We've had several robotics labs ask for the same thing: a bench rig for teaching the direct kinematics of a planar 3-RPR parallel mechanism, meaning three powered legs that change length, pivoted at both ends, moving one platform in a plane. Students command leg lengths, work out where the platform should be, and compare that with inertial sensors on each leg and on the platform. We'd build about five a year, each to order. The labs want to move the fixed pivots later without new parts, and to read the position by eye to within 10 mm.

The platform carries 0.1 kg. It should travel at least 90 mm one way and 65 mm the other, and turn through 30 degrees at one spot at least. Legs should run at 20 mm/s or better and report their length in steps of 0.2 mm or finer. If the power goes, the platform stays where it is. There must be a switch that kills the motors, and a laptop lead must never drive them. Power is a 12 V adapter with a 5.5 x 2.5 mm plug, about 25 W at most; the laptops come with USB mini-B leads. It lives on a dry indoor shelf, in a bay 520 mm wide with the plugs in, 240 mm deep and 480 mm high. One person carries it, so 5 kg at most, and it mustn't fall over on a 10 degree slope.

Keep material and bought parts under 1,000 euros a rig. We're a small sheet and machining shop: the laser bed is 600 x 450 mm, one technician does everything, and there's no money for moulds or dies.

The designer's answer:

**What the rig has to hold**

The platform with its fittings weighs about 45 g, so with the payload it is 0.145 kg, or 1.4 N. That is little, but a parallel mechanism multiplies load near a singular pose, where the three leg lines meet in one point and nothing resists turning. The geometry, not the weight, sets the leg force.

**Decisions**

1. **The plane stands upright.** Laid flat, the mechanism would turn about a vertical axis and gravity would tell the accelerometers nothing about the turn. Upright, each sensor reads its angle against gravity, and a class can see it. The price is that the legs carry weight and the rig can tip.

2. **Bought actuators with a potentiometer.** Each is 168 mm between eyes when closed and has 100 mm of stroke. Moving the first platform pivot from grid (165, 134) to (274, 136) takes leg 1 from 169 to 261 mm, so a 50 mm stroke is out. Our own screw slides with stepper motors would mean 15 legs a year to make. They would also have to find zero after each power cut, and a leg here cannot simply run to its stop while the others stand still. The potentiometer knows its length at once: 100 mm over 1,024 steps is 0.1 mm.

3. **Poses are limited by leverage.** The platform pivots form a right angle with 60 mm sides, which keeps the students' coordinates simple. At the home pose, legs 2 and 3 cross 15.6 mm from leg 1's line, and the weight acts 47 mm from that crossing. Leg 1 takes 1.4 x 47 / 15.6 = 4.2 N, plus about 2 N from the legs' own weight. That distance times the sine of the angle between legs 2 and 3 is the holding arm, 12 mm here. The controller accepts only poses where it is 11 mm or more, which keeps a leg to an estimated 8 N. In one small test area it accepts 6 mm and 14 N, against 20 N rated. Turn stays between 10 and 46 degrees, so that the platform's sensor clears the legs.

4. **A shallow chamber on a deep console.** A case 35 mm deep all the way down would tip at about atan(17.5 / 213) = 5 degrees. A box 190 mm deep over its full height would stand, but adds about 1 kg of side wall and top and leaves the fixed pivots far from any rear panel. So the legs run in a 25 mm chamber, and a console 75 mm high and 190 mm deep holds the electronics and serves as the foot.

5. **Acrylic sheet, 5 mm, finger-jointed.** The panels other than the pane come to about 0.39 m². In 2 mm aluminium they would weigh about as much as in 5 mm acrylic, 2.1 against 2.3 kg, but the joints would need flanges and bought fasteners. Acrylic tabs are simply cemented, which serves the 1,000 euros, and every panel fits our laser's bed.

6. **25 mm, filled exactly.** From the legs' mid-plane forward come half the pin journal (3.6), the platform's boss (3.4) and its plate (4). A domed nylon marker then stands 1 mm proud. Rearward come the washer, lock nut and a nylon glide. Both ends reach 12 mm, so 0.5 mm remains to pane and back panel. The legs guide the platform poorly across the plane; the nylon does it and keeps metal off the acrylic.

7. **Fixed pivots held at both ends.** A leg can push 50 N at its peak, 12.5 mm from the back panel. On a pin standing from that panel alone, 625 N·mm could reach the 3 mm thread relief: 236 MPa, about the yield of 303 stainless. So an M4 stud goes through the back panel and an M3 stud through the pane. The front stud then sees about 25 N x 7.9 mm = 198 N·mm, or 75 MPa. Both panels share one pattern of 30 holes, so a pivot can move once the pane's three nuts and its own M4 nut are off.

8. **Platform pins pressed in.** Pins of 4.53 js7 go into 4.5 H7 seats, 0.012 to 0.036 mm tight. The fit must hold the pin while its lock nut is turned, because the marker covers the head. At 50 N the 4 mm journal bends under 50 x 3.6 = 180 N·mm, 29 MPa.

9. **A 20 mm grid engraved on the pane.** Half a square is the 10 mm asked for. The grid lies about 5.5 mm in front of the markers; from 500 mm away and 100 mm off axis, that shifts the reading by 1.1 mm.

10. **One sensor addressed at a time.** The sensors share one bus and offer too few addresses for four, so a multiplexer board pulls one address pin low at a time. A driver board on the bought controller has a bridge and a resettable fuse for each motor. The first toggle switch cuts the motor rail, and a series diode keeps USB power off it.

**How each family is made at five a year**

- Pane, back panel, right wall, top, floor, divider, rear cover, cleats, ledges and bosses: laser-cut acrylic. Threads go into 8 mm sheet, over two diameters deep.
- Console front and left wall: milled from sheet, because they have blind seats.
- Platform: milled 6061-T6, for its bosses and sunk seats.
- Pins: turned 303 stainless. Spacers: turned 6061-T6. Markers and glides: turned PA6.
- Feet and sensor pads: laser-cut rubber and PET.
- Boards: FR4, etched and assembled.
- Bought: actuators, sensors, controller, display, switches, sockets, plugs, shelf straps and standard fasteners.

**Leads that follow the legs**

The chamber is open to the console across its full width, so leads drop straight down. Leg 1's ribbon hangs in a bight of 6 mm radius behind the multiplexer board and pays out as the leg rises. The platform's ribbon hangs in a free loop. Leads to the driver board have loops long enough for the rear cover to lie down while plugged in. The 12 V supply leads that unplug use a larger connector that fits no signal socket.

**Assembly and service**

1. Fit the bosses, display, switches and two boards behind the console front. Bolt the base pins to the back panel. Fit sockets, cleats and ledges to the walls.
2. Cement floor, console front, walls, back panel and top.
3. Press the pins into the platform, fit the markers and sensors, hang the legs, and set lock nuts and glides.
4. Put a washer on each base pin and hang the mechanism on them from the front, with the leads dropping into the console.
5. Add the outer washers and the spacers, then the pane and its three nuts.
6. Plug in the front boards, fit the rear cover with the controller, and plug in the driver board from above.
7. Slide the divider in from the rear, screw it down and calibrate.

For service, three nuts free the pane, and four screws each free the divider and the rear cover.

On the shelf, two 15 mm webbing straps from the box hold the rig. Each has a loop through a pair of slots in the rear cover, a side-release buckle, and a tab that the lab screws to the shelf behind the console. The slots are near the corners, where a hand reaches the buckles along the side walls. The model shows the slots, not the straps.

**Check against the brief**

- Travel 90 x 65 mm: met, 109 and 78 mm between the outermost of the planned poses, though not as a full rectangle and not at every turn.
- Turn 30 degrees: met, 36 degrees at grid (185, 145), or 32 if the holding arm is kept to 11 mm there too. The range is smaller elsewhere.
- Payload 0.1 kg: to be tested; a leg carries an estimated 14 N at most, against 20 N rated.
- Speed 20 mm/s: to be tested; 32 x (1 - 14/50) = 23 mm/s expected at the heaviest load.
- Length steps 0.2 mm: met, 0.1 mm.
- Holds without power: to be tested; an estimated 31 N of screw and gear friction against 14 N.
- Motor switch, and no drive from USB: met. It is a toggle, not an emergency-stop button.
- 12 V, about 25 W: met. Rated force takes about 9 W; three stalled motors take about 25 W until their fuses open.
- Adapter and USB leads: met, with a 5.5 x 2.5 mm inlet and a mini-B socket.
- Sensors on each leg and the platform: met, four.
- Movable pivots: met at 28 of the 30 holes; at the two upper corners the spacer's flange meets the walls by 0.25 mm, and must shrink from 10.5 to 9.5 mm to free them. The pose limits must be worked out again for a new layout.
- Reading to 10 mm: met, 5 mm to the nearest half square plus 1.1 mm of parallax.
- Bay 520 mm wide, 240 deep, 480 high: met, 460 mm wide with plugs, about 217 deep over switch levers and strap buckles, 426 high.
- Mass 5 kg: met, about 3.6 kg, of which about 3.1 kg is sheet.
- 10 degree slope: met, atan(49 / 165) = 16.5 degrees when closed, with the centre of mass estimated 49 mm behind the front edge and 165 mm up. Standing free, it tips at a push of about 4 N from behind at the top, so two straps tie the console's rear to the shelf. With a careless shove taken as 50 N, they carry (50 x 426 - 35 x 49) / 190 = 103 N, or 52 N each. The side walls then see about 9 MPa at the console's top and 14 MPa 50 mm higher, where their fingers end and they are 25 mm deep. In the sharp corners it is perhaps three times that, 43 MPa, against about 70 MPa for cast acrylic. A 50 N pull on the first rig has to confirm it before release. With the straps undone, 4 N still tips the rig. Against a push from the front the straps do nothing, as they sit at the edge it tips over: 35 x 141 / 426 = 12 N at the top lifts the console's front. Both cases stay open: the console's front edge needs a tie to the shelf as well, and the labs have to be asked whether the rig will be used unstrapped.
- 1,000 euros: not costed. Bought actuators and controller, flat sheet and the absence of tooling serve it, but a priced parts list has to show it before release.

Open weak spots: only the controller keeps the platform from singular poses, which may be 0.3 mm of leg length away, or 0.1 mm in the test area. The 0.1 mm length steps can use that up, and so can the play in the eyes if a knock reverses a leg's load. Before release the pose error has to be worked out, and the least holding arm raised to suit or stops added at the pivots. Each eye has 0.25 mm of play on its pin. The weight takes it up one way and calibration removes it, but with the pane off a hand can still rock the platform.

design.py (build123d, millimetres) builds the pieces and their assembly, and ends with product, the parts list, where each made piece names the folder of its shop programs. Its other words: bodies: what moves as one, the first standing still; joins: how the copies of a body hold; joints: a tree, each at 0 in the pose drawn; after: joints that move first; holds_by: the pair that keeps a setting, or hand, or load; stops: copies that meet at the end of a range; loops: pins that close a linkage; cables: drawn only; order: each copy with the way it comes from, and how far; show: about six seconds of the product at work; yearly: how many are made in a year; spec: the ratings, loads, sizes and flows of such a product; drives: what moves each axis; tools: tool points with their payload; tolerances: datums, sizes and fits that matter, by piece. Part 1 of 2:

FILE: design.py
"""Planar 3-RPR parallel mechanism: three miniature linear actuators carry a triangular platform behind an engraved pane."""

from functools import cache
from math import atan2, ceil, cos, degrees, radians, sin, sqrt

from build123d import *


# ---- Case: 5 mm cast acrylic, finger-jointed ----
SHEET = 5
CASE_W = 400
CONSOLE_H = 75
WINDOW_H = 350
CHAMBER = 25  # room for the legs between pane and back panel
CONSOLE_D = 190  # the console reaches back and is the rig's foot: it stands on a slope of 10 degrees, also with rear cover and divider off
WINDOW_D = CHAMBER + 2 * SHEET
INNER_W = CASE_W - 2 * SHEET
BAY_H = CONSOLE_H - 2 * SHEET
FINGERS = [(50, 50), (170, 60), (300, 50)]  # start and length, from the left and from the top
FINGER_PLAY = 0.2
PANE_PLAY = 0.3  # round each finger in the pane's notches, so that it lifts out of the cemented frame
FLOOR_TABS, FLOOR_TAB = (35, CONSOLE_D - 35), 30  # middles from the front, length
TOP_TAB = 11
SLOT_PLAY = 0.4  # closed slots take the sheet at its thickest
TAPPED_SHEET = 8  # cleats, ledges and bosses: over two diameters of thread
CLEAT_W, CLEAT_TAB = 12, 30  # the tab sets its depth in the wall
COVER_SCREWS, COVER_SCREW, M3_CLEAR = (376, 41), 3, 3.4  # apart; thread; ISO 273 clearance
CLEAT_HOLE_X = (COVER_SCREWS[0] - INNER_W + CLEAT_W) / 2  # from the middle of a cleat or ledge
LEDGE_AT, LEDGE_L, LEDGE_TABS = 110, 120, 70  # middle from the front; length; its two tabs apart
DIVIDER_SCREWS = (COVER_SCREWS[0], 100)  # apart
DIVIDER_Y = SHEET + CHAMBER  # its front edge; before it the chamber is open to the console, for the leads and their plugs
HANGER_W, HANGER_H, TONGUE_W, TONGUE_LEAD_IN = 50, 10, 30, 1  # under the back panel; its slot carries the middle of the divider
VENT, VENT_PITCH, VENTS, VENT_X = (5, 36), 11, 7, 120
STRAP_SLOT, STRAP_PITCH, STRAP_AT = (17, 3.5), 12, (169, 18)  # a 15 mm strap loops through each pair of slots and ties the console to the shelf
FOOT, FOOT_H, FOOT_INSET = (24, 12), 1, (30, 6)
BOSS_D, BOSS_SEAT_D, BOSS_SEAT_DEEP = 10, 10.1, 1  # blind seats behind the console front locate the bosses

GRID_W, GRID_H, GRID_PITCH = 360, 300, 20
GRID_LINE, GRID_DEEP = 0.4, 0.3
GRID_LIFT = 20  # the grid's zero above the console
PIVOT_HOLE = 4.2  # locates a base pin's M4 stud in the back panel, and clears its M3 stud in the pane
PIVOT_HOLES = [
    *[(x, y) for x in (0, 20) for y in (260, 280, 300)],
    *[(x, y) for x in (0, 20, 40, 170, 190, 210, 300, 320, 340, 360) for y in (0, 20)],
    (-10, 320), (370, 320), (0, -10), (360, -10),
]

# ---- Mechanism, in grid coordinates ----
BASE_PIVOTS = [(40, 20), (340, 0), (0, 300)]
PIVOT_SPAN = 60
PLATFORM_PIVOTS = [(0, 0), (PIVOT_SPAN, 0), (0, PIVOT_SPAN)]
PLATFORM_AT, PLATFORM_TURN = (243.5, 139), 24
LEG_ROLLS = [180, 0, 0]  # leg 1 lies on its other side
LEG_Y = WINDOW_D / 2
CLOSED, STROKE = 168, 100

# ---- Actuator, a bought unit of the L16 type: x runs from the rear eye along the leg, z along the pivots ----
SLIDE_RATED, SLIDE_PEAK, SLIDE_SPEED = 20, 50, 32  # N, N and mm/s without load, at 12 V
HOUSING_X0, HOUSING_X1, BULGE_X1 = 4.5, 57.5, 48.5
NECK_W, HOUSING_W, HOUSING_T = 17, 20, 18
BULGE_Y = NECK_W / 2 - HOUSING_W
HOUSING_CORNER, HOUSING_EDGE = 0.6, 0.4
HOUSING_SCREWS = [(6.1, 6.9), (6.1, -9.9), (47.8, 6.9), (46.7, -9.9)]
HOUSING_SCREW, HOUSING_SCREW_L, SCREW_SEAT_D, SCREW_SEAT_DEEP = 1.4, 12, 4.4, 1.3
EYE_W, EYE_HOLE, REAR_EYE_T, ROD_EYE_T, EYE_COLLAR = 9, 4.25, 8, 6, 1.5
LEAD_Y, LEAD_SLOT, LEAD_DEEP = -6.9, (1.5, 6.4), 3  # where the flat lead leaves the housing
LEAD_D = 1.1  # one core
EDGE = 0.3  # lead-ins and broken edges
TUBE_X0, TUBE_X1, TUBE_W, TUBE_WALL, TUBE_CORNER = 49.5, 160.5, 12, 0.5, 0.8
TUBE_BORE = TUBE_W - 2 * TUBE_WALL
TUBE_HOLE, TUBE_HOLE_END = 3.5, 3.5
ROD_D, GUIDE_PLAY, NUT_L = 9, 0.1, 5  # the square nut on the rod's inner end slides in the tube
CAP_T, CAP_PEG_D = 1.5, 3.4
CAP_PLUG_L = TUBE_X1 - TUBE_X0 - NUT_L - STROKE  # its end stops the nut
ROD_X1 = TUBE_X1 + CAP_T  # with the leg closed

# ---- Platform and pivots ----
PLATFORM_RIM, PLATFORM_SIDE, PLATFORM_R = 10, 90, 10
OPENING_AT, OPENING_SIDE, OPENING_R = 5, 43, 1.5  # the mill rounds the opening's corners
PLATFORM_T, PLATFORM_EDGE = 4, 1  # thickness
PLATFORM_BOSS_D, PLATFORM_BOSS_H = 8, 3.4
LUG_W, LUG_L = 3, 26  # widens the edge under the sensor
MARKER_D, MARKER_DOME_R, MARKER_SEAT_D, MARKER_SEAT_DEEP = 7.8, 13, 8.2, 2
RUNNING_PLAY = 0.25  # a 4 mm journal in the actuator's moulded M4 eye; the weight loads each leg one way only, and so takes the play up
PIN_JOURNAL_D = EYE_HOLE - RUNNING_PLAY
PIN_SEAT_D, PIN_PRESS_D, PIN_LEAD_IN, PIN_HEAD = 4.5, 4.53, 0.6, 1.5
PIN_PRESS_FIT, PIN_PRESS_RA = "js7", 0.8  # tight at all limits of the H7 seat, which alone holds the pin against its lock nut's torque
PIN_THREAD, PIN_PITCH, PIN_THREAD_L, PIN_TIP, PIN_RELIEF, PIN_RELIEF_D = 3, 0.5, 7.6, 0.4, 0.8, 2.3  # M3 for lock nut and glide
PIN_LAND = 0.3  # centres the washer on the journal's shoulder
THRUST_WASHER_D, THRUST_WASHER_T, END_PLAY = 8, 0.5, 0.1
BASE_WASHER_T, PIN_WASHER_T, LOCK_NUT_H = 0.8, 0.5, 4  # ISO 7089 and ISO 10511
PIN_PRESS_L = PLATFORM_T + PLATFORM_BOSS_H - MARKER_SEAT_DEEP
PIN_JOURNAL_L = ROD_EYE_T + 2 * (THRUST_WASHER_T + END_PLAY)
PLATFORM_FACE = PIN_JOURNAL_L / 2 + PLATFORM_BOSS_H + PLATFORM_T  # in front of the legs' plane
GLIDE_GAP = 0.5  # the nylon markers and glides keep the platform in its plane, and its metal off pane and back panel
MARKER_SEAT = PLATFORM_FACE - MARKER_SEAT_DEEP + PIN_HEAD  # in front of the legs' plane
MARKER_T = CHAMBER / 2 - GLIDE_GAP - MARKER_SEAT
GLIDE_SEAT = PIN_JOURNAL_L / 2 + PIN_WASHER_T + LOCK_NUT_H  # behind the legs' plane
GLIDE_D, GLIDE_R, GLIDE_L = 8, 1, CHAMBER / 2 - GLIDE_GAP - GLIDE_SEAT
BASE_JOURNAL_L = REAR_EYE_T + 2 * (THRUST_WASHER_T + END_PLAY)
COLLAR_L = (CHAMBER - BASE_JOURNAL_L) / 2
COLLAR_D, COLLAR_FLATS, COLLAR_FLATS_L = 8, 7, 4
BASE_THREAD, BASE_PITCH, BASE_PIN_REAR, BASE_PIN_RELIEF, BASE_PIN_TIP = 4, 0.7, 12, 1.5, 0.5  # M4 through the back panel
STUD_L, STUD_THREAD_L = 17.5, 7  # M3 through spacer and pane
JOURNAL_CONE = (PIN_JOURNAL_D - PIN_THREAD) / 2  # at 45 degrees from stud to journal: it leads the eye on, and seats the spacer
SPACER_BORE, SPACER_FLANGE_D, SPACER_FLANGE = 3.1, 10.5, 1.5

# ---- Inertial sensors ----
PITCH, POST, GRIP = 2.54, 0.64, 0.04  # pin headers and their square posts; a plug spreads its spring contacts by GRIP
CONTACT = POST - GRIP
SENSOR_W, SENSOR_T, HEADER_Y, HEADER_BAR, HEADER_OUT = 15.4, 1.2, 6.3, 2.5, 5.8
SENSOR_PINS = [8, 10, 10, 10]  # legs 1 to 3, platform
SENSOR_AT = [30, 28.5, 35, 33]  # along the leg, or along the platform's edge
LEG_PAD, LEG_PAD_X, PLATFORM_PAD = (40, 16, 1), 27.5, (26, 15, 0.5)
SLEEVE_PINS, SLEEVE_L, SLEEVE_BASE, SLEEVE_TIP = 4, 22, (10.8, 4.7), (6.4, 2.4)
TAIL_L, TAIL_SIZE, TAIL_WALL = 5, (5.8, 1.8), 0.3
SLEEVE_HEM, SLEEVE_WALL = 1.5, 0.2  # the socket strip shows below its sleeve
HEADER_NOTCH, SENSOR_CHIPS = 0.5, (-8, -6, -4, 4, 6, 7.5, 9)  # between the header's blocks; chip resistors and capacitors along the board
RIBBON_D, ADDRESS_PIN = 1, 7  # one core; the header runs 3.3 V, ground, clock, data, two spare pins, address
SELECT_AT, SLEEVE_BULGE = (-3.8, 2), 0.65  # the select core lies behind the contacts, under the sleeve

# ---- Console; heights from the underside of the floor ----
PANEL_Z = 40  # display and switches
BOARD_Y = SHEET - BOSS_SEAT_DEEP + TAPPED_SHEET  # display and boards lie on their bosses
LCD_W, LCD_H, LCD_HOLES, LCD_HOLE = 98, 60, (93, 55), 3
BEZEL_W, BEZEL_H, BEZEL_T, BEZEL_PLAY, VIEW_W, VIEW_H = 96.8, 39.5, 9.5, 0.8, 76, 26
BACKPACK_AT, BACKPACK_PINS_X, BACKPACK_PINS_Z = (-20, 19.8), -39.7, -6.95
SWITCH_X, SWITCH_TILTS, SWITCH_THROW = (90, 110, 130), (-12.5, 0, 0), 12.5
SWITCH_D, SWITCH_HOLE, SWITCH_BUSH, SWITCH_PIVOT, SWITCH_LEVER = 6, 6.2, 9, 6.9, 11.1
SWITCH_CASE, SWITCH_TAG, SWITCH_TAG_PITCH = (13.2, 7.9, 9.7), (0.8, 2, 4.2), 4.7
SWITCH_WASHER_D, SWITCH_WASHER_T, SWITCH_NUT_T = 11.5, 0.5, 2
PORT_Y = 25
USB_Z, USB_GAP, DC_Z = 29.5, 3.5, 15.5
USB_NOSE, USB_WINDOW, USB_SCREWS, USB_SHELL, USB_BODY_L = (10, 7), (10.4, 7.4), 28, (6.8, 3.9), 18  # mini-B
USB_SCREW, USB_SEAT_D, USB_SEAT_DEEP = 3, 6.5, 2  # the socket's screws and their sunk seats
DC_NECK, DC_HOLE, DC_FLATS, DC_FLANGE, DC_LEN, DC_NUT_T, DC_TAG, DC_TAG_PITCH = 12, 12.2, 11, 2, 14, 4.3, (2.2, 0.4, 4.5), 4  # 5.5 x 2.5 barrel
TAPE_AT, TAPE_L, TAPE_W, TAPE_T, TAPE_WALL = (-6.5, 6), 11, 8.5, 3, 0.4

PCB = 1.6
XH_PITCH, XH_HOLE, XH_MATED, XH_MIDDLE = 2.5, 1, 9.8, -0.5  # JST XH
VH_PITCH, VH_HOLE, VH_MATED, VH_MIDDLE, VH_POST, VH_DEEP, VH_WAFER = 3.96, 1.7, 16.5, -1.4, 1.14, 6.8, 3.2  # JST VH
XH_WAYS, VH_WAYS = (2, 3, 4, 5, 6), (2, 3)
POWER_LEADS = ("switch", "drives")  # the 12 V leads have VH plugs, which fit no signal socket
BOARD_SCREW, BOARD_HOLE, BOARD_CORNER = 2.5, 3, 2
TERMINAL_PITCH, TERMINAL_HOLE, TERMINAL_DROP = 5, 1.3, 2.4
MUX_AT, MUX_SIZE, MUX_TERMINAL_X = (-111, 44), (90, 60), -34
MUX_ROWS, MUX_COLUMN = (-2, -20), 27  # its sockets lie low, with room for fingers round each plug
MUX_HOLES = [*[(x, y) for x in (-41, 41) for y in (-26, 16)], (0, sum(MUX_ROWS) / 2)]
MUX_SOCKETS = {name: (column * MUX_COLUMN, MUX_ROWS[row], ways) for name, column, row, ways in
               [("sensor 1", -1, 0, 5), ("sensor 2", 0, 0, 5), ("sensor 3", 1, 0, 5), ("sensor 4", 1, 1, 5), ("link", 0, 1, 6), ("display", -1, 1, 4)]}
SUPPLY_AT, SUPPLY_SIZE, SUPPLY_TERMINAL_X, SUPPLY_ROW = (115, 62), (110, 24), 32, -6
SUPPLY_HOLES = [(-50, 0), (0, 0), (50, 0)]
SUPPLY_SOCKETS = {"switch": (40, SUPPLY_ROW, 2), "drives": (-20, SUPPLY_ROW, 3), "logic": (-40, SUPPLY_ROW, 2)}
MEGA_SIZE, MEGA_HOLE, STANDOFF_L = (101.6, 53.3), 3.2, 10  # Arduino Mega 2560 R3
MEGA_HOLES = [(13.97, 2.54), (15.24, 50.8), (90.17, 50.8), (96.52, 2.54)]
MEGA_USB = (-6.4, 38.1, 5.5)  # mouth of its USB-B socket
SHIELD_HEADERS = {"bus": (18.8, 50.8, 10), "digital": (45.72, 50.8, 8), "power": (27.94, 2.54, 8), "analog": (50.8, 2.54, 8)}  # first pin, pins
MEGA_SOCKET_H = 8.5
SHIELD_X0, SHIELD_X1 = 16.5, 90
SHIELD_SOCKETS = {"leg 1": (26, 12, 5), "leg 2": (79, 42, 5), "leg 3": (26, 41, 5), "link": (26.5, 27, 6), "drives": (81, 31, 3), "pose": (81, 20, 3), "run": (81, 10, 3)}

ABOVE = (Align.CENTER, Align.CENTER, Align.MIN)
BELOW = (Align.CENTER, Align.CENTER, Align.MAX)


# ======== Case ========

def fingers(y, play=0.0, mode=Mode.ADD, width=SHEET):
    """The three fingers of an edge that runs across the case."""
    for start, length in FINGERS:
        with Locations((start + length / 2 - CASE_W / 2, y)):
            Rectangle(length + play, width, mode=mode)


def upright_fingers(x, top, play=0.0, mode=Mode.ADD, width=SHEET):
    """The three fingers of an upright edge."""
    for start, length in FINGERS:
        with Locations((x, top - start - length / 2)):
            Rectangle(width, length + play, mode=mode)


def window_sketch(play, deeper=0.0):
    """What pane and back panel share: notches at the top and the sides, and the pivot holes."""
    with BuildSketch() as sketch:
        Rectangle(CASE_W, WINDOW_H, align=(Align.CENTER, Align.MIN))
        fingers(WINDOW_H - SHEET / 2, play, Mode.SUBTRACT, SHEET + 2 * deeper)
        for side in (-1, 1):
            upright_fingers(side * (CASE_W - SHEET) / 2, WINDOW_H, play, Mode.SUBTRACT, SHEET + 2 * deeper)
        with Locations(*[(x - GRID_W / 2, y + GRID_LIFT) for x, y in PIVOT_HOLES]):
            Circle(PIVOT_HOLE / 2, mode=Mode.SUBTRACT)
    return sketch.sketch


def make_pane():
    with BuildPart() as pane:
        with BuildSketch():
            add(window_sketch(2 * PANE_PLAY, PANE_PLAY))
            fingers(SHEET / 2, 2 * PANE_PLAY, Mode.SUBTRACT, SHEET + 2 * PANE_PLAY)
        extrude(amount=SHEET)
        with BuildSketch(Plane.XY.offset(SHEET)):
            with Locations((0, GRID_LIFT + GRID_H / 2)):
                with GridLocations(GRID_PITCH, 1, GRID_W // GRID_PITCH + 1, 1):
                    Rectangle(GRID_LINE, GRID_H + GRID_LINE)
                with GridLocations(1, GRID_PITCH, 1, GRID_H // GRID_PITCH + 1):
                    Rectangle(GRID_W + GRID_LINE, GRID_LINE)
        extrude(amount=-GRID_DEEP, mode=Mode.SUBTRACT)
    return pane.part


def make_back_panel():
    with BuildPart() as panel:
        with BuildSketch():
            add(window_sketch(FINGER_PLAY))
            Rectangle(CASE_W, 2 * SLOT_PLAY, mode=Mode.SUBTRACT)  # the divider slides in under this edge
            with Locations((0, SLOT_PLAY)):
                Rectangle(HANGER_W, HANGER_H + SLOT_PLAY, align=(Align.CENTER, Align.MAX))
                Rectangle(TONGUE_W + 2 * SLOT_PLAY, SHEET + SLOT_PLAY + FINGER_PLAY, align=(Align.CENTER, Align.MAX), mode=Mode.SUBTRACT)
        extrude(amount=SHEET)
    return panel.part


def boss_seats():
    """Behind the console front, from the middle of its lower edge: for the display, the multiplexer and the supply board."""
    display = [(x * LCD_HOLES[0] / 2, y * LCD_HOLES[1] / 2) for x in (-1, 1) for y in (-1, 1)]
    return [(at[0] - x, at[1] + y) for at, holes in [((0, PANEL_Z), display), (MUX_AT, MUX_HOLES), (SUPPLY_AT, SUPPLY_HOLES)] for x, y in holes]


def make_console_front():
    with BuildPart() as front:
        with BuildSketch():
            with Locations((0, SHEET)):
                Rectangle(INNER_W, CONSOLE_H - SHEET, align=(Align.CENTER, Align.MIN))
            fingers(SHEET / 2)
            fingers(CONSOLE_H + SHEET / 2)
            with Locations((0, PANEL_Z)):
                Rectangle(BEZEL_W + BEZEL_PLAY, BEZEL_H + BEZEL_PLAY, mode=Mode.SUBTRACT)
            with Locations(*[(x, PANEL_Z) for x in SWITCH_X]):
                Circle(SWITCH_HOLE / 2, mode=Mode.SUBTRACT)
        extrude(amount=SHEET)
        with Locations(*boss_seats()):
            Cylinder(BOSS_SEAT_D / 2, BOSS_SEAT_DEEP, align=ABOVE, mode=Mode.SUBTRACT)
    return front.part


def wall_sketch():
    """A side wall, its front edge on x = 0."""
    top = CONSOLE_H + WINDOW_H
    with BuildSketch() as sketch:
        with Locations((0, SHEET)):
            Rectangle(CONSOLE_D, CONSOLE_H - SHEET, align=Align.MIN)
        with Locations((SHEET, CONSOLE_H)):
            Rectangle(CHAMBER, WINDOW_H - SHEET, align=Align.MIN)
        for x in (SHEET / 2, WINDOW_D - SHEET / 2):
            upright_fingers(x, top)
        with Locations((WINDOW_D / 2, top - SHEET / 2)):
            Rectangle(TOP_TAB, SHEET)
        with Locations(*[(x, SHEET / 2) for x in FLOOR_TABS]):
            Rectangle(FLOOR_TAB, SHEET)
        with Locations((LEDGE_AT, CONSOLE_H - SHEET)), GridLocations(LEDGE_TABS, 1, 2, 1):
            Rectangle(CLEAT_TAB + FINGER_PLAY, TAPPED_SHEET + SLOT_PLAY, align=(Align.CENTER, Align.MAX), mode=Mode.SUBTRACT)
        with Locations((CONSOLE_D - SHEET - TAPPED_SHEET / 2, CONSOLE_H / 2)):
            Rectangle(TAPPED_SHEET + SLOT_PLAY, CLEAT_TAB + FINGER_PLAY, mode=Mode.SUBTRACT)
    return sketch.sketch


def make_left_wall():
    with BuildPart() as wall:
        with BuildSketch():
            add(wall_sketch())
            with Locations((PORT_Y, USB_Z)):
                Rectangle(*USB_WINDOW, mode=Mode.SUBTRACT)
        extrude(amount=SHEET)
        with Locations(Location((PORT_Y, USB_Z, 0), (180, 0, 0))):
            with GridLocations(USB_SCREWS, 1, 2, 1):
                CounterBoreHole(M3_CLEAR / 2, USB_SEAT_D / 2, USB_SEAT_DEEP)
    return wall.part


def make_right_wall():
    with BuildPart() as wall:
        extrude(wall_sketch(), amount=SHEET)
        with BuildSketch():
            with Locations((PORT_Y, DC_Z)):
                Circle(DC_HOLE / 2)
                Rectangle(2 * DC_HOLE, DC_FLATS + FINGER_PLAY, mode=Mode.INTERSECT)  # flats stop the socket turning
        extrude(amount=SHEET, mode=Mode.SUBTRACT)
    return wall.part


def make_top_wall():
    with BuildPart() as wall:
        with BuildSketch():
            Rectangle(CASE_W, CHAMBER)
            for side in (-1, 1):
                fingers(side * (CHAMBER + SHEET) / 2)
            with GridLocations(CASE_W - SHEET, 1, 2, 1):
                Rectangle(SHEET, TOP_TAB + FINGER_PLAY, mode=Mode.SUBTRACT)
        extrude(amount=SHEET)
    return wall.part


def make_floor():
    with BuildPart() as floor:
        with BuildSketch():
            Rectangle(CASE_W, CONSOLE_D, align=(Align.CENTER, Align.MIN))
            fingers(SHEET / 2, FINGER_PLAY, Mode.SUBTRACT)
            with Locations(*[(side * (CASE_W - SHEET) / 2, y) for side in (-1, 1) for y in FLOOR_TABS]):
                Rectangle(SHEET, FLOOR_TAB + FINGER_PLAY, mode=Mode.SUBTRACT)
        extrude(amount=SHEET)
    return floor.part


def make_divider():  # the console's lid: four screws hold it, and it draws out to the rear
    with BuildPart() as divider:
        with BuildSketch() as outline:
            with Locations((0, DIVIDER_Y)):
                Rectangle(INNER_W - 2 * FINGER_PLAY, CONSOLE_D - DIVIDER_Y, align=(Align.CENTER, Align.MIN))
                Rectangle(HANGER_W + 2 * SLOT_PLAY, SHEET + SLOT_PLAY, align=(Align.CENTER, Align.MIN), mode=Mode.SUBTRACT)
                Rectangle(TONGUE_W, SHEET + SLOT_PLAY, align=(Align.CENTER, Align.MIN))
            chamfer(outline.vertices().group_by(Axis.Y)[0], TONGUE_LEAD_IN)
        extrude(amount=SHEET)
        with Locations((0, LEDGE_AT, SHEET)), GridLocations(*DIVIDER_SCREWS, 2, 2):
            Hole(M3_CLEAR / 2)
    return divider.part


def mega_holes():
    """The controller's screws, from the middle of the rear cover."""
    return [(x - MEGA_SIZE[0] / 2, y - MEGA_SIZE[1] / 2) for x, y in MEGA_HOLES]


def make_rear_cover():
    with BuildPart() as cover:
        with BuildSketch():
            Rectangle(INNER_W - 2 * FINGER_PLAY, BAY_H - 2 * FINGER_PLAY)
            with Locations((-VENT_X, 0), (VENT_X, 0)):
                with GridLocations(VENT_PITCH, 1, VENTS, 1):
                    SlotOverall(VENT[1], VENT[0], rotation=90, mode=Mode.SUBTRACT)
            with Locations((-STRAP_AT[0], STRAP_AT[1]), STRAP_AT):
                with GridLocations(1, STRAP_PITCH, 1, 2):
                    SlotOverall(*STRAP_SLOT, mode=Mode.SUBTRACT)
        extrude(amount=SHEET)
        with Locations((0, 0, SHEET)):
            with GridLocations(*COVER_SCREWS, 2, 2):
                Hole(M3_CLEAR / 2)
            with Locations(*mega_holes()):
                Hole(BOARD_HOLE / 2)
    return cover.part


def make_cleat():  # takes the rear cover's screws
    with BuildPart() as cleat:
        with BuildSketch():
            Rectangle(CLEAT_W, BAY_H - 2 * FINGER_PLAY)
            with Locations(((CLEAT_W + SHEET) / 2, 0)):
                Rectangle(SHEET, CLEAT_TAB)
        extrude(amount=TAPPED_SHEET)
        with Locations((CLEAT_HOLE_X, 0, TAPPED_SHEET)):
            with GridLocations(1, COVER_SCREWS[1], 1, 2):
                Hole(COVER_SCREW / 2)
    return cleat.part


def make_ledge():  # carries the divider and takes its screws
    with BuildPart() as ledge:
        with BuildSketch():
            Rectangle(CLEAT_W, LEDGE_L)
            with Locations(((CLEAT_W + SHEET) / 2, 0)), GridLocations(1, LEDGE_TABS, 1, 2):
                Rectangle(SHEET, CLEAT_TAB)
        extrude(amount=TAPPED_SHEET)
        with Locations((CLEAT_HOLE_X, 0, TAPPED_SHEET)), GridLocations(1, DIVIDER_SCREWS[1], 1, 2):
            Hole(COVER_SCREW / 2)
    return ledge.part


def make_mounting_boss():  # cemented in its seat behind the console front
    with BuildPart() as boss:
        Cylinder(BOSS_D / 2, TAPPED_SHEET, align=ABOVE)
        Hole(BOARD_SCREW / 2)  # M2.5
    return boss.part


def slab(length, width, thickness, corner):
    with BuildPart() as part:
        with BuildSketch():
            RectangleRounded(length, width, corner)
        extrude(amount=thickness)
    return part.part


def make_foot():
    return slab(*FOOT, FOOT_H, 3)


# ======== Actuator (bought): its outside; motor, gears, screw and potentiometer are inside ========

def across(x):
    """The plane square to the leg at x; its own x lies along the pivots."""
    return Plane(origin=(x, 0, 0), x_dir=(0, 0, -1), z_dir=(1, 0, 0))


def eye_bore(thickness):
    """Along z, with a lead-in at both ends."""
    with BuildPart() as bore:
        with BuildSketch(Plane.XZ):
            half = [(0, thickness / 2), (EYE_HOLE / 2 + EDGE, thickness / 2), (EYE_HOLE / 2, thickness / 2 - EDGE)]
            Polygon(*half, *[(r, -z) for r, z in half[::-1]], align=None)
        revolve(axis=Axis.Z)
    return bore.part


@cache
def housing():
    """Both halves as one."""
    side = NECK_W / 2
    with BuildPart() as body:
        with BuildSketch() as outline:
            Polygon((HOUSING_X0, BULGE_Y), (BULGE_X1, BULGE_Y), (BULGE_X1, -side), (HOUSING_X1, -side), (HOUSING_X1, side), (HOUSING_X0, side), align=None)
            fillet(outline.vertices(), HOUSING_CORNER)
        extrude(amount=HOUSING_T / 2, both=True)
        chamfer(body.edges().group_by(Axis.Z)[0] + body.edges().group_by(Axis.Z)[-1], HOUSING_EDGE)
        with BuildSketch():  # rear eye
            Circle(EYE_W / 2)
            Rectangle(HOUSING_X0, EYE_W, align=(Align.MIN, Align.CENTER))
        extrude(amount=REAR_EYE_T / 2, both=True)
        add(eye_bore(REAR_EYE_T), mode=Mode.SUBTRACT)
        with BuildSketch(across(TUBE_X0)):
            RectangleRounded(TUBE_W, TUBE_W, TUBE_CORNER)
        extrude(amount=HOUSING_X1 - TUBE_X0, mode=Mode.SUBTRACT)
        with BuildSketch(across(HOUSING_X0)):
            with Locations((0, LEAD_Y)):
                Rectangle(LEAD_SLOT[1], LEAD_SLOT[0])
        extrude(amount=LEAD_DEEP, mode=Mode.SUBTRACT)
        with Locations(*[(x, y, HOUSING_T / 2) for x, y in HOUSING_SCREWS]):
            CounterBoreHole(HOUSING_SCREW / 2, SCREW_SEAT_D / 2, SCREW_SEAT_DEEP, SCREW_SEAT_DEEP + HOUSING_SCREW_L + 1)
    return body.part


def make_housing_base():
    with BuildPart() as base:
        add(housing())
        split(bisect_by=Plane.XY, keep=Keep.BOTTOM)
    return base.part


def make_housing_cover():
    with BuildPart() as cover:
        add(housing())
        split(bisect_by=Plane.XY, keep=Keep.TOP)
    return cover.part


def make_guide_tube():
    length = TUBE_X1 - TUBE_X0
    with BuildPart() as tube:
        with BuildSketch():
            RectangleRounded(TUBE_W, TUBE_W, TUBE_CORNER)
            RectangleRounded(TUBE_BORE, TUBE_BORE, TUBE_CORNER - TUBE_WALL, mode=Mode.SUBTRACT)
        extrude(amount=length)
        with BuildSketch(Plane.YZ):
            with Locations((0, length - TUBE_HOLE_END)):
                Circle(TUBE_HOLE / 2)
        extrude(amount=TUBE_W, both=True, mode=Mode.SUBTRACT)
    return tube.part


def make_front_cap():  # z = 0 is the tube's end
    with BuildPart() as cap:
        with BuildSketch():
            RectangleRounded(TUBE_W, TUBE_W, TUBE_CORNER)
        extrude(amount=CAP_T)
        with BuildSketch():
            RectangleRounded(TUBE_BORE, TUBE_BORE, TUBE_CORNER)
        extrude(amount=-CAP_PLUG_L)
        chamfer(cap.edges().group_by(Axis.Z)[-1], EDGE)
        with BuildSketch(Plane.YZ):  # its pegs show in the tube's holes
            with Locations((0, -TUBE_HOLE_END)):
                Circle(CAP_PEG_D / 2)
        extrude(amount=TUBE_W / 2, both=True)
        with Locations((0, 0, CAP_T)):
            Hole((ROD_D + GUIDE_PLAY) / 2)
    return cap.part


def make_rod():  # z = 0 is its nut's rear face
    with BuildPart() as rod:
        with BuildSketch():
            RectangleRounded(TUBE_BORE - GUIDE_PLAY, TUBE_BORE - GUIDE_PLAY, TUBE_CORNER)
        extrude(amount=NUT_L)
        Cylinder(ROD_D / 2, ROD_X1 - TUBE_X0, align=ABOVE)
    return rod.part


def make_rod_eye():  # z = 0 is the shoulder that meets the rod
    centre = CLOSED - ROD_X1
    with BuildPart() as eye:
        with BuildSketch(Plane.XZ):
            Rectangle(EYE_W / 2, centre, align=Align.MIN)
            with Locations((0, centre)):
                Circle(EYE_W / 2)
            split(bisect_by=Plane.YZ)
        revolve(axis=Axis.Z)
        with Locations(*[(way * (ROD_EYE_T + EYE_W) / 2, 0, EYE_COLLAR) for way in (-1, 1)]):
            Box(EYE_W, 2 * EYE_W, 2 * EYE_W, align=ABOVE, mode=Mode.SUBTRACT)
        with Locations(Location((0, 0, centre), (0, 90, 0))):
            add(eye_bore(ROD_EYE_T), mode=Mode.SUBTRACT)
    return eye.part


# ======== Platform and pivots ========

def triangle(corner, side, radius):
    with BuildSketch() as sketch:
        Polygon((corner, corner), (corner + side, corner), (corner, corner + side), align=None)
        fillet(sketch.vertices(), radius)
    return sketch.sketch


def make_platform():  # z = 0 is its face
    with BuildPart() as platform:
        with BuildSketch():
            add(triangle(-PLATFORM_RIM, PLATFORM_SIDE, PLATFORM_R))
            add(triangle(OPENING_AT, OPENING_SIDE, OPENING_R), mode=Mode.SUBTRACT)
        extrude(amount=-PLATFORM_T)
        fillet(platform.edges().group_by(Axis.Z)[-1], PLATFORM_EDGE)
        with BuildSketch(Plane.XY.offset(-PLATFORM_T)):
            with Locations(*PLATFORM_PIVOTS):
                Circle(PLATFORM_BOSS_D / 2)
            with Locations((-PLATFORM_RIM, SENSOR_AT[3])):
                Rectangle(LUG_W, LUG_L, align=(Align.MIN, Align.CENTER))
        extrude(amount=-PLATFORM_BOSS_H)
        with Locations(*PLATFORM_PIVOTS):
            CounterBoreHole(PIN_SEAT_D / 2, MARKER_SEAT_D / 2, MARKER_SEAT_DEEP)
            with Locations((0, 0, -MARKER_SEAT_DEEP)):
                CounterSinkHole(PIN_SEAT_D / 2, PIN_SEAT_D / 2 + EDGE, counter_sink_angle=90)
    return platform.part


def turned(*profile):
    """A round piece from its (diameter, z) corners."""
    with BuildPart() as part:
        with BuildSketch(Plane.XZ):
            Polygon(*[(d / 2, z) for d, z in profile], align=None)
        revolve(axis=Axis.Z)
    return part.part


def make_platform_pin():  # z = 0 is the underside of its head
    shoulder = -PIN_PRESS_L - PIN_JOURNAL_L
    relief, tip = shoulder - PIN_LAND, shoulder - PIN_THREAD_L
    return turned((0, PIN_HEAD), (MARKER_D, PIN_HEAD), (MARKER_D, 0), (PIN_PRESS_D, 0), (PIN_PRESS_D, PIN_LEAD_IN - PIN_PRESS_L), (PIN_JOURNAL_D, -PIN_PRESS_L),
                  (PIN_JOURNAL_D, shoulder), (PIN_THREAD, shoulder), (PIN_THREAD, relief), (PIN_RELIEF_D, relief), (PIN_RELIEF_D, relief - PIN_RELIEF), (PIN_THREAD, relief - PIN_RELIEF),
                  (PIN_THREAD, tip + PIN_TIP), (PIN_THREAD - 2 * PIN_TIP, tip), (0, tip))


def make_marker():  # a domed button that stands proud of the platform: it is also the glide toward the pane
    with BuildPart() as marker:
        Cylinder(MARKER_D / 2, MARKER_T, align=ABOVE)
        with Locations((0, 0, MARKER_T - MARKER_DOME_R)):
            Sphere(MARKER_DOME_R, mode=Mode.INTERSECT)
    return marker.part


def make_glide():  # toward the back panel; tapped M3 and run onto the lock nut
    with BuildPart() as glide:
        Cylinder(GLIDE_D / 2, GLIDE_L, align=ABOVE)
        fillet(glide.edges().group_by(Axis.Z)[-1], GLIDE_R)
        Hole(PIN_THREAD / 2)
    return glide.part


def make_base_pin():  # z = 0 is the collar's seat on the back panel
    shoulder, core = COLLAR_L + BASE_JOURNAL_L, BASE_THREAD - 2 * BASE_PIN_TIP
    tip = shoulder + STUD_L
    with BuildPart() as pin:
        add(turned((0, tip), (PIN_THREAD - 2 * PIN_TIP, tip), (PIN_THREAD, tip - PIN_TIP), (PIN_THREAD, shoulder + JOURNAL_CONE),
                   (PIN_JOURNAL_D, shoulder), (PIN_JOURNAL_D, COLLAR_L), (COLLAR_D, COLLAR_L), (COLLAR_D, 0), (core, 0), (core, -BASE_PIN_RELIEF),
                   (BASE_THREAD, -BASE_PIN_RELIEF), (BASE_THREAD, BASE_PIN_TIP - BASE_PIN_REAR), (core, -BASE_PIN_REAR), (0, -BASE_PIN_REAR)))
        with Locations(*[(0, way * (COLLAR_FLATS + COLLAR_D) / 2, 0) for way in (-1, 1)]):
            Box(COLLAR_D, COLLAR_D, COLLAR_FLATS_L, align=ABOVE, mode=Mode.SUBTRACT)  # spanner flats
    return pin.part


def make_base_spacer():  # a flanged sleeve: the pane's nut draws it onto the journal's cone, which fixes the eye's end play
    return turned((SPACER_BORE + 2 * EDGE, 0), (SPACER_BORE, -EDGE), (SPACER_BORE, (PIN_JOURNAL_D - SPACER_BORE) / 2 - COLLAR_L), (PIN_JOURNAL_D, -COLLAR_L),
                  (COLLAR_D - 2 * EDGE, -COLLAR_L), (COLLAR_D, EDGE - COLLAR_L), (COLLAR_D, -SPACER_FLANGE), (SPACER_FLANGE_D, -SPACER_FLANGE), (SPACER_FLANGE_D, 0))


# ======== Inertial sensors (bought breakout boards): z = 0 is the underside, the header runs along x ========

def pin_row(count, pitch=PITCH):
    return [(k - (count - 1) / 2) * pitch for k in range(count)]


def sensor_board(pins):
    with BuildPart() as board:
        Box(pins * PITCH + 0.4, SENSOR_W, SENSOR_T, align=ABOVE)
        with Locations((0, 0, SENSOR_T)):
            with GridLocations(pins * PITCH - 5, 1, 2, 1), Locations((0, -5)):
                Hole(1.5)
            with Locations((0, HEADER_Y)):
                Box(pins * PITCH, PITCH, HEADER_BAR, align=ABOVE)
                with GridLocations(PITCH, PITCH, pins - 1, 2):
                    Box(HEADER_NOTCH, HEADER_NOTCH, HEADER_BAR, rotation=(0, 0, 45), align=ABOVE, mode=Mode.SUBTRACT)
            with Locations((0, 0.5)):
                Box(3, 3, 1, align=ABOVE)  # accelerometer and gyroscope
            with Locations((-6, 0)):
                Box(2.9, 1.6, 1.1, align=ABOVE)  # regulator
    return board.part


def sensor_pins(pins):
    with BuildPart() as metal:
        with Locations(*[(x, HEADER_Y, SENSOR_T + HEADER_BAR) for x in pin_row(pins)]):
            Box(POST, POST, HEADER_OUT, align=ABOVE)
        with Locations(*[(x, -2.4, SENSOR_T) for x in SENSOR_CHIPS]):
            Box(0.8, 1.6, 0.7, align=ABOVE)
        with Locations((pin_row(pins)[-ADDRESS_PIN], HEADER_Y + PITCH / 2, SENSOR_T)):
            Box(POST, SELECT_AT[1] - (PITCH - RIBBON_D) / 2, RIBBON_D, align=(Align.CENTER, Align.MIN, Align.MIN))  # the select core's solder joint on the address pin
    return metal.part


def make_sensor_board():
    return sensor_board(SENSOR_PINS[1])


def make_sensor_pins():
    return sensor_pins(SENSOR_PINS[1])


def make_short_sensor_board():
    return sensor_board(SENSOR_PINS[0])


def make_short_sensor_pins():
    return sensor_pins(SENSOR_PINS[0])


def make_sensor_capacitor():
    with BuildPart() as capacitor:
        with Locations((0, -5.5, SENSOR_T)):
            Box(3.4, 1.8, 1.8, align=ABOVE)
    return capacitor.part


def make_short_sensor_lamp():
    with BuildPart() as lamp:
        with Locations((-7, -7.1, SENSOR_T)):
            Box(1.6, 0.8, 0.8, align=ABOVE)
    return lamp.part


def make_sensor_plug():  # four contacts under a shrunk sleeve; the fifth core passes behind them to the address pin, so the ribbon stays on its sensor
    with BuildPart() as plug:
        for z, y, (w, t) in [(SLEEVE_HEM, SLEEVE_BULGE, SLEEVE_BASE), (7, SLEEVE_BULGE, SLEEVE_BASE), (SLEEVE_L - 4, 0, SLEEVE_TIP), (SLEEVE_L, 0, SLEEVE_TIP)]:
            with BuildSketch(Plane.XY.offset(z)), Locations((0, y)):
                RectangleRounded(w, t, 0.8)
        loft(ruled=True)
        with BuildSketch(), Locations((0, SLEEVE_BULGE)):
            RectangleRounded(*[size - 2 * SLEEVE_WALL for size in SLEEVE_BASE], 0.6)
        extrude(amount=SLEEVE_HEM)
        with GridLocations(PITCH, 1, SLEEVE_PINS, 1):
            Box(CONTACT, CONTACT, HEADER_OUT + 0.5, align=ABOVE, mode=Mode.SUBTRACT)
        for z, at in [(0, SELECT_AT), (SLEEVE_L, (-2 * RIBBON_D, 0))]:
            with BuildSketch(Plane.XY.offset(z)), Locations(at):
                Circle(RIBBON_D / 2 + 0.1)
        loft(ruled=True, mode=Mode.SUBTRACT)
    return plug.part


def make_sleeve_tail():  # z = 0 is the outer sleeve's tip
    with BuildPart() as tail:
        with BuildSketch():
            SlotOverall(*TAIL_SIZE)
            SlotOverall(*[size - 2 * TAIL_WALL for size in TAIL_SIZE], mode=Mode.SUBTRACT)
        extrude(amount=TAIL_L)
    return tail.part


def make_leg_pad():
    return slab(*LEG_PAD, 1)


def make_platform_pad():
    return slab(*PLATFORM_PAD, 1)


def make_cable_tape():
    with BuildPart() as tape:
        with BuildSketch():
            RectangleRounded(TAPE_W, TAPE_T, 1)
            RectangleRounded(TAPE_W - 2 * TAPE_WALL, TAPE_T - 2 * TAPE_WALL, 1 - TAPE_WALL, mode=Mode.SUBTRACT)
        extrude(amount=TAPE_L)
    return tape.part


# ======== Boards ========
# z = 0 is a board's underside

def terminal_at(size, x):
    """A screw terminal sits at a board's upper edge."""
    return x, size[1] / 2 - TERMINAL_DROP


def socket_holes(sockets):
    for name, (x, y, ways) in sockets.items():
        pitch, hole = (VH_PITCH, VH_HOLE) if name in POWER_LEADS else (XH_PITCH, XH_HOLE)
        with Locations((x, y)), GridLocations(pitch, 1, ways, 1):
            Circle(hole / 2, mode=Mode.SUBTRACT)


def front_board(size, holes, sockets, terminal_x):
    with BuildPart() as board:
        with BuildSketch():
            RectangleRounded(*size, BOARD_CORNER)
            with Locations(*holes):
                Circle(BOARD_HOLE / 2, mode=Mode.SUBTRACT)
            with Locations(terminal_at(size, terminal_x)), GridLocations(TERMINAL_PITCH, 1, 2, 1):
                Circle(TERMINAL_HOLE / 2, mode=Mode.SUBTRACT)
            socket_holes(sockets)
        extrude(amount=PCB)
    return board.part


def make_multiplexer_board():
    return front_board(MUX_SIZE, MUX_HOLES, MUX_SOCKETS, MUX_TERMINAL_X)


def make_supply_board():
    return front_board(SUPPLY_SIZE, SUPPLY_HOLES, SUPPLY_SOCKETS, SUPPLY_TERMINAL_X)


def header_pins():
    return [(x + k * PITCH, y) for x, y, pins in SHIELD_HEADERS.values() for k in range(pins)]


def make_driver_board():  # an Arduino R3 shield, in the controller's coordinates
    with BuildPart() as board:
        with BuildSketch():
            with Locations((SHIELD_X0, 0)):
                RectangleRounded(SHIELD_X1 - SHIELD_X0, MEGA_SIZE[1], BOARD_CORNER, align=Align.MIN)
            with Locations(*header_pins()):
                Circle(XH_HOLE / 2, mode=Mode.SUBTRACT)
            socket_holes(SHIELD_SOCKETS)
        extrude(amount=PCB)
    return board.part


# ======== Bought electrical parts ========

def stacking_header(pins):  # hangs under z = 0, first pin on the origin
    with BuildPart() as header:
        with Locations(((pins - 1) * PITCH / 2, 0)):
            Box(pins * PITCH, PITCH, HEADER_BAR, align=BELOW)
            with Locations((0, 0, 3)), GridLocations(PITCH, 1, pins, 1):
                Box(POST, POST, 3 + HEADER_BAR + HEADER_OUT, align=BELOW)
    return header.part


def make_header_8():
    return stacking_header(8)


def make_header_10():
    return stacking_header(10)


def make_controller():  # its board; the lower left corner is the origin
    with BuildPart() as board:
        Box(*MEGA_SIZE, PCB, align=Align.MIN)
        with Locations(*MEGA_HOLES):
            Hole(MEGA_HOLE / 2)
    return board.part


def make_controller_parts():  # sockets, processor and power jack
    strips = [*SHIELD_HEADERS.values(), (68.58, 50.8, 8), (73.66, 2.54, 8)]
    with BuildPart() as parts:
        with BuildSketch(Plane.XY.offset(PCB)):
            for x, y, pins in strips:
                with Locations((x + (pins - 1) * PITCH / 2, y)):
                    Rectangle(pins * PITCH, PITCH)
            with Locations((95.25, 29.21)):
                Rectangle(2 * PITCH, 18 * PITCH)
        extrude(amount=MEGA_SOCKET_H)
        with Locations(*[(x, y, PCB + MEGA_SOCKET_H) for x, y in header_pins()]):
            Box(CONTACT, CONTACT, HEADER_OUT + 0.5, align=BELOW, mode=Mode.SUBTRACT)
        with Locations((54, 27, PCB)):
            Box(14, 14, 1.2, align=ABOVE)
        with Locations((4.8, 7.6, PCB)):
            Box(13.4, 9, 11, align=ABOVE)
        with Locations((22, 9, PCB), (29, 9, PCB)):
            Cylinder(3.15, 5.5, align=ABOVE)
    return parts.part


def make_controller_port():  # USB-B
    x, y, z = MEGA_USB
    with BuildPart() as port:
        with Locations((x, y, PCB + z)):
            Box(16, 12, 2 * z, align=(Align.MIN, Align.CENTER, Align.CENTER))
            Box(9, 8 - GRIP, 7.3 - GRIP, align=(Align.MIN, Align.CENTER, Align.CENTER), mode=Mode.SUBTRACT)
    return port.part


def make_socket(ways):  # JST B-XH-A
    length = (ways - 1) * XH_PITCH + 4.9
    with BuildPart() as socket:
        with Locations((0, XH_MIDDLE)):
            Box(length, 5.75, 7, align=ABOVE)
            with Locations((0, 0, 2)):
                Box(length - 1.6, 4.15, 5, align=ABOVE, mode=Mode.SUBTRACT)
        with Locations((0, 2, 3.5)), GridLocations((ways - 1) * XH_PITCH, 1, 2, 1):
            Box(1.2, 1, 3.5, align=ABOVE, mode=Mode.SUBTRACT)  # keyways
        with Locations((0, 0, -3.4)), GridLocations(XH_PITCH, 1, ways, 1):
            Box(POST, POST, 9.4, align=ABOVE)
    return socket.part


def make_plug(ways):  # JST XHP
    length = (ways - 1) * XH_PITCH + 4.9
    with BuildPart() as plug:
        with Locations((0, XH_MIDDLE, XH_MATED)):
            Box(length - 1.6, 4.15, XH_MATED - 2, align=BELOW)
            Box(length, 4.15, 1, align=BELOW)  # finger grip
        with Locations((0, 1.9, 3.7)), GridLocations((ways - 1) * XH_PITCH, 1, 2, 1):
            Box(1, 0.8, 4, align=ABOVE)  # keys
        with GridLocations(XH_PITCH, 1, ways, 1):
            Box(CONTACT, CONTACT, 6.5, align=ABOVE, mode=Mode.SUBTRACT)
    return plug.part

def make_power_socket(ways):  # JST B-P-VH
    with BuildPart() as socket:
        with Locations((0, VH_MIDDLE)):
            Box(ways * VH_PITCH, VH_DEEP, VH_WAFER, align=ABOVE)
        with Locations((0, VH_MIDDLE + VH_DEEP / 2)):
            Box((ways - 1) * VH_PITCH + 1.5, 1.7, 8.5, align=(Align.CENTER, Align.MIN, Align.MIN))  # this wall keys the plug and takes its latch
        with Locations((0, 0, -3.7)), GridLocations(VH_PITCH, 1, ways, 1):
            Box(VH_POST, VH_POST, 14.6, align=ABOVE)
    return socket.part


def make_power_plug(ways):  # JST VHR
    with BuildPart() as plug:
        with Locations((0, VH_MIDDLE, VH_MATED)):
            Box(ways * VH_PITCH, VH_DEEP, VH_MATED - VH_WAFER, align=BELOW)
        with BuildSketch(Plane.YZ), Locations((VH_MIDDLE + VH_DEEP / 2, 0)):  # latch
            Polygon((0, 10), (1.8, 10), (1.8, 5), (2.8, 5), (2.8, 15), (1.8, 15), (1.8, 11.5), (0, 11.5), align=None)
        extrude(amount=2, both=True)
        with GridLocations(VH_PITCH, 1, ways, 1):
            Box(VH_POST - GRIP, VH_POST - GRIP, 11.5, align=ABOVE, mode=Mode.SUBTRACT)
    return plug.part


def make_terminal_block():  # two poles; the wires enter from -y
    with BuildPart() as block:
        with BuildSketch(Plane.YZ):
            Polygon((-4, 0), (3.6, 0), (3.6, 6.4), (3.2, 10), (-2.6, 10), (-4, 6.4), align=None)
        extrude(amount=TERMINAL_PITCH, both=True)
        with GridLocations(TERMINAL_PITCH, 1, 2, 1):
            with Locations((0, -4, 2)):
                Box(2.6, 5.5, 3.2, align=(Align.CENTER, Align.MIN, Align.MIN), mode=Mode.SUBTRACT)
            with Locations((0, 0, 8.2)):
                Cylinder(1.9, 2, align=ABOVE, mode=Mode.SUBTRACT)
                Box(3.6, 0.6, 0.8, align=BELOW, mode=Mode.SUBTRACT)  # the screw's slot
            Cylinder(0.5, 3.8, align=BELOW)
    return block.part


def make_display_board():  # read from +z
    with BuildPart() as board:
        Box(LCD_W, LCD_H, PCB, align=BELOW)
        with GridLocations(*LCD_HOLES, 2, 2):
            Hole(LCD_HOLE / 2)
    return board.part


def make_display_bezel():
    with BuildPart() as bezel:
        with BuildSketch():
            RectangleRounded(BEZEL_W, BEZEL_H, 0.8)
        extrude(amount=BEZEL_T)
        fillet(bezel.edges().group_by(Axis.Z)[-1], 0.5)
        Box(BEZEL_W - 2, BEZEL_H - 2, BEZEL_T - 0.8, align=ABOVE, mode=Mode.SUBTRACT)
        with BuildSketch(Plane.XY.offset(BEZEL_T)):
            RectangleRounded(VIEW_W, VIEW_H, 1)
        extrude(amount=-1, mode=Mode.SUBTRACT)
        with BuildSketch(Plane.XY.offset(BEZEL_T)):  # two pressed beads
            with GridLocations(1, BEZEL_H - 4.5, 1, 2):
                SlotOverall(BEZEL_W - 3, 1.4)
        extrude(amount=-0.4, mode=Mode.SUBTRACT)
    return bezel.part


def make_display_glass():
    with BuildPart() as glass:
        Box(BEZEL_W - 2, BEZEL_H - 2, BEZEL_T - 0.8, align=ABOVE)
    return glass.part


def make_display_backpack():  # I2C adapter
    x, y = BACKPACK_AT
    with BuildPart() as backpack:
        with Locations((x, y + 7.7, -PCB)):
            Box(16 * PITCH, PITCH, HEADER_BAR, align=BELOW)
        with Locations((x, y, -PCB - HEADER_BAR)):
            Box(41.5, 19, PCB, align=BELOW)
            with Locations((7, -1, -PCB)):
                Box(6.5, 6.5, 4.8, align=BELOW)  # contrast trimmer
            with Locations((-6, -1, -PCB)):
                Box(7.5, 10.3, 2.4, align=BELOW)
        with Locations((BACKPACK_PINS_X, y, BACKPACK_PINS_Z)):
            Box(HEADER_BAR, 4 * PITCH, HEADER_BAR, align=(Align.MIN, Align.CENTER, Align.CENTER))
            with GridLocations(1, PITCH, 1, 4):
                Box(HEADER_OUT, POST, POST, align=(Align.MAX, Align.CENTER, Align.CENTER))
    return backpack.part


def make_display_plug():
    with BuildPart() as plug:
        Box(2.5, 4 * PITCH, 14, align=ABOVE)
        with GridLocations(1, PITCH, 1, 4):
            Box(CONTACT, CONTACT, HEADER_OUT + 0.5, align=ABOVE, mode=Mode.SUBTRACT)
    return plug.part


def make_switch_bush():  # seats behind the panel on z = 0
    with BuildPart() as bush:
        Box(*SWITCH_CASE[:2], 0.6, align=BELOW)
        Cylinder(SWITCH_D / 2, SWITCH_BUSH, align=ABOVE)
        chamfer(bush.edges().group_by(Axis.Z)[-1], 0.4)
        with Locations((0, 0, SWITCH_PIVOT - 2.4)):
            Cylinder(2.2, SWITCH_BUSH, align=ABOVE, mode=Mode.SUBTRACT)
    return bush.part


def make_switch_case():
    length, width, depth = SWITCH_CASE
    with BuildPart() as case:
        with Locations((0, 0, -0.6)):
            Box(length - 0.4, width - 0.4, depth - 0.6, align=BELOW)
        chamfer(case.edges().group_by(Axis.Z)[0], 0.5)
        with Locations((0, 0, -depth)), GridLocations(SWITCH_TAG_PITCH, 1, 3, 1):
            Box(*SWITCH_TAG, align=BELOW)
    return case.part


def make_switch_lever():  # about its pivot
    with BuildPart() as lever:
        Sphere(2.15)
        Cone(1, 1.5, SWITCH_LEVER, align=ABOVE)
        with Locations((0, 0, SWITCH_LEVER)):
            Sphere(1.5)
    return lever.part


def make_switch_washer():  # toothed inside
    with BuildPart() as washer:
        with BuildSketch():
            Circle(SWITCH_WASHER_D / 2)
            Circle(SWITCH_HOLE / 2, mode=Mode.SUBTRACT)
            with PolarLocations(3.8, 10):
                SlotOverall(2.6, 1.1, mode=Mode.SUBTRACT)
        extrude(amount=SWITCH_WASHER_T)
    return washer.part


def make_dc_socket():  # the flange seats on z = 0
    with BuildPart() as socket:
        Cylinder(DC_NECK / 2, DC_LEN, align=BELOW)
        Box(DC_NECK, DC_FLATS, 2 * DC_LEN, mode=Mode.INTERSECT)
        Cylinder(13.8 / 2, DC_FLANGE, align=ABOVE)
        chamfer(socket.edges().group_by(Axis.Z)[-1], 0.5)
        with BuildSketch(Plane.XY.offset(DC_FLANGE)):
            Circle(6.3 / 2)
            Circle(2.5 / 2, mode=Mode.SUBTRACT)
        extrude(amount=-10, mode=Mode.SUBTRACT)
        with Locations((0, 0, -DC_LEN)), GridLocations(1, DC_TAG_PITCH, 1, 3):
            Box(*DC_TAG, align=BELOW)
    return socket.part


def make_dc_plug():  # the grip's front lies on z = 0
    with BuildPart() as plug:
        add(turned((2.5, 0), (2.5, -9.5), (5.5, -9.5), (5.5, 0), (11, 0), (11, 18), (10.4, 23), (9, 25.5), (7.6, 25.5), (7.6, 27.5), (0, 27.5), (0, 0)))
        with BuildSketch(*[Plane.XY.offset(z) for z in (6.5, 7.7, 8.9, 10.1, 11.3)]):  # grip rings
            Circle(6)
            Circle(5.2, mode=Mode.SUBTRACT)
        extrude(amount=0.6, mode=Mode.SUBTRACT)
    return plug.part


def make_usb_socket():  # panel end of a short extension; seats behind the wall on z = 0
    with BuildPart() as socket:
        with BuildSketch():
            SlotOverall(USB_SCREWS + 8, 10)
        extrude(amount=-6)
        with GridLocations(USB_SCREWS, 1, 2, 1):
            Hole(USB_SCREW / 2)  # M3 inserts
        Box(13, 10, USB_BODY_L, align=BELOW)
        Box(*USB_NOSE, SHEET, align=ABOVE)
        with Locations((0, 0, SHEET)):
            Box(USB_SHELL[0] - GRIP, USB_SHELL[1] - GRIP, 5.5, align=BELOW, mode=Mode.SUBTRACT)
    return socket.part


def make_usb_plug():  # the grip's front lies on z = 0
    with BuildPart() as plug:
        for z, w, t in [(0, 11.5, 8.6), (16, 11.5, 8.4), (26.5, 8, 6.8)]:
            with BuildSketch(Plane.XY.offset(z)):
                RectangleRounded(w, t, 2.5)
        loft(ruled=True)
        with BuildSketch(*[Plane.XY.offset(z) for z in (18, 21, 24)]):  # slots of the strain relief
            with GridLocations(9, 1, 2, 1):
                Rectangle(4, 10)
        extrude(amount=1.1, mode=Mode.SUBTRACT)
    return plug.part


def make_usb_plug_shell():
    with BuildPart() as shell:
        Box(*USB_SHELL, USB_GAP + 5.5, align=BELOW)
    return shell.part


def make_usb_b_plug():  # inner end of the extension
    with BuildPart() as plug:
        with BuildSketch():
            RectangleRounded(11.5, 10.5, 2)
        extrude(amount=24)
        Box(8, 7.3, 9, align=BELOW)
    return plug.part


# ======== Bought fasteners ========

def headed_screw(d, length, head_d, head_h, crown, key=0, cross=0):
    """A screw with its head on z = 0; crown: the head's diameter at its top."""
    with BuildPart() as screw:
        add(turned((0, -length), (0.78 * d, -length), (d, 0.12 * d - length), (d, 0), (head_d, 0), (head_d, max(head_h - (head_d - crown) / 2, 0.15 * head_h)), (crown, head_h), (0, head_h)))
        with BuildSketch(Plane.XY.offset(head_h)):
            if key:
                RegularPolygon(key / 2, 6, major_radius=False)
            else:
                Rectangle(cross, cross / 4)
                Rectangle(cross / 4, cross)
        extrude(amount=-0.55 * head_h, mode=Mode.SUBTRACT)
    return screw.part


def ring(bore, outside, thickness):
    with BuildPart() as part:
        Cylinder(outside / 2, thickness, align=ABOVE)
        Hole(bore / 2)
    return part.part


def hex_nut(d, flats, height, insert=0.0):
    corners = flats * 2 / sqrt(3)
    bevel = (corners - flats) / 2 * 0.8
    with BuildPart() as nut:
        with BuildSketch():
            RegularPolygon(flats / 2, 6, major_radius=False)
        extrude(amount=height)
        add(turned((0, 0), (flats, 0), (corners + 0.02, bevel), (corners + 0.02, height - bevel), (flats, height), (0, height)), mode=Mode.INTERSECT)
        if insert:
            with Locations((0, 0, height)):
                Cone(0.47 * flats, 0.4 * flats, insert, align=ABOVE)
        Hole(d / 2)
    return nut.part


def make_housing_screw():  # part of the actuator
    return headed_screw(HOUSING_SCREW, HOUSING_SCREW_L, 2.7, 1.16, 1.9, cross=1.6)


def make_board_screw():  # ISO 4762 M2.5 x 8
    return headed_screw(BOARD_SCREW, 8, 4.5, 2.5, 4.1, key=2)


def make_controller_screw():  # ISO 4762 M2.5 x 6
    return headed_screw(BOARD_SCREW, 6, 4.5, 2.5, 4.1, key=2)


def make_cover_screw():  # ISO 7380 M3 x 12
    return headed_screw(COVER_SCREW, 12, 5.7, 1.65, 2.6, key=2)


def make_socket_screw():  # ISO 7380 M3 x 8
    return headed_screw(USB_SCREW, 8, 5.7, 1.65, 2.6, key=2)


def make_pane_nut():  # ISO 4032 M3
    return hex_nut(PIN_THREAD, 5.5, 2.4)


def make_base_nut():  # ISO 10511 M4
    return hex_nut(BASE_THREAD, 7, 3.2, insert=1.8)


def make_lock_nut():  # ISO 10511 M3
    return hex_nut(PIN_THREAD, 5.5, 2.4, insert=LOCK_NUT_H - 2.4)


def make_switch_nut():
    return hex_nut(SWITCH_D, 8, SWITCH_NUT_T)


def make_dc_socket_nut():
    return hex_nut(DC_NECK, 14, DC_NUT_T)


def make_standoff():
    return hex_nut(BOARD_SCREW, 5, STANDOFF_L)


def make_thrust_washer():
    return ring(4.3, THRUST_WASHER_D, THRUST_WASHER_T)


def make_base_washer():  # ISO 7089 M4
    return ring(4.3, 9, BASE_WASHER_T)


def make_pin_washer():  # ISO 7089 M3
    return ring(3.2, 7, PIN_WASHER_T)


# ======== Where everything stands ========

def on_grid(x, y, depth=LEG_Y):
    return Vector(x - GRID_W / 2, depth, FOOT_H + CONSOLE_H + GRID_LIFT + y)


def facing(x, y, z):
    """On an upright face that looks at the viewer; z counts from the underside of the floor."""
    return Pos(x, y, FOOT_H + z) * Rot(90, 0, 0)


def backward(x, y, z):
    """On an upright face that looks to the rear."""
    return facing(x, y, z) * Rot(0, 180, 0)


def along(x):
    """A piece on a leg's axis."""
    return Pos(x, 0, 0) * Rot(0, 90, 0)


def point(place, *xyz):
    return (place * Pos(*xyz)).position


def heading(place, *xyz):
    return point(place, *xyz) - place.position


FLIP = Rot(180, 0, 0)
LEGS = range(3)
X, Y, Z = Vector(1, 0, 0), Vector(0, 1, 0), Vector(0, 0, 1)
BAY_Z = CONSOLE_H / 2

platform_at = Pos(on_grid(*PLATFORM_AT)) * Rot(90, 0, 0) * Rot(0, 0, PLATFORM_TURN)
tip_at = [platform_at * Pos(*pivot) for pivot in PLATFORM_PIVOTS]
base_at = [Pos(on_grid(*pivot)) * Rot(90, 0, 0) for pivot in BASE_PIVOTS]
spans = [tip.position - base.position for tip, base in zip(tip_at, base_at)]
out = [span.length - CLOSED for span in spans]  # how far each rod stands out
leg_at = [base * Rot(0, 0, degrees(atan2(span.Z, span.X))) * Rot(roll, 0, 0) for base, span, roll in zip(base_at, spans, LEG_ROLLS)]
rod_at = [leg * Pos(travel, 0, 0) for leg, travel in zip(leg_at, out)]
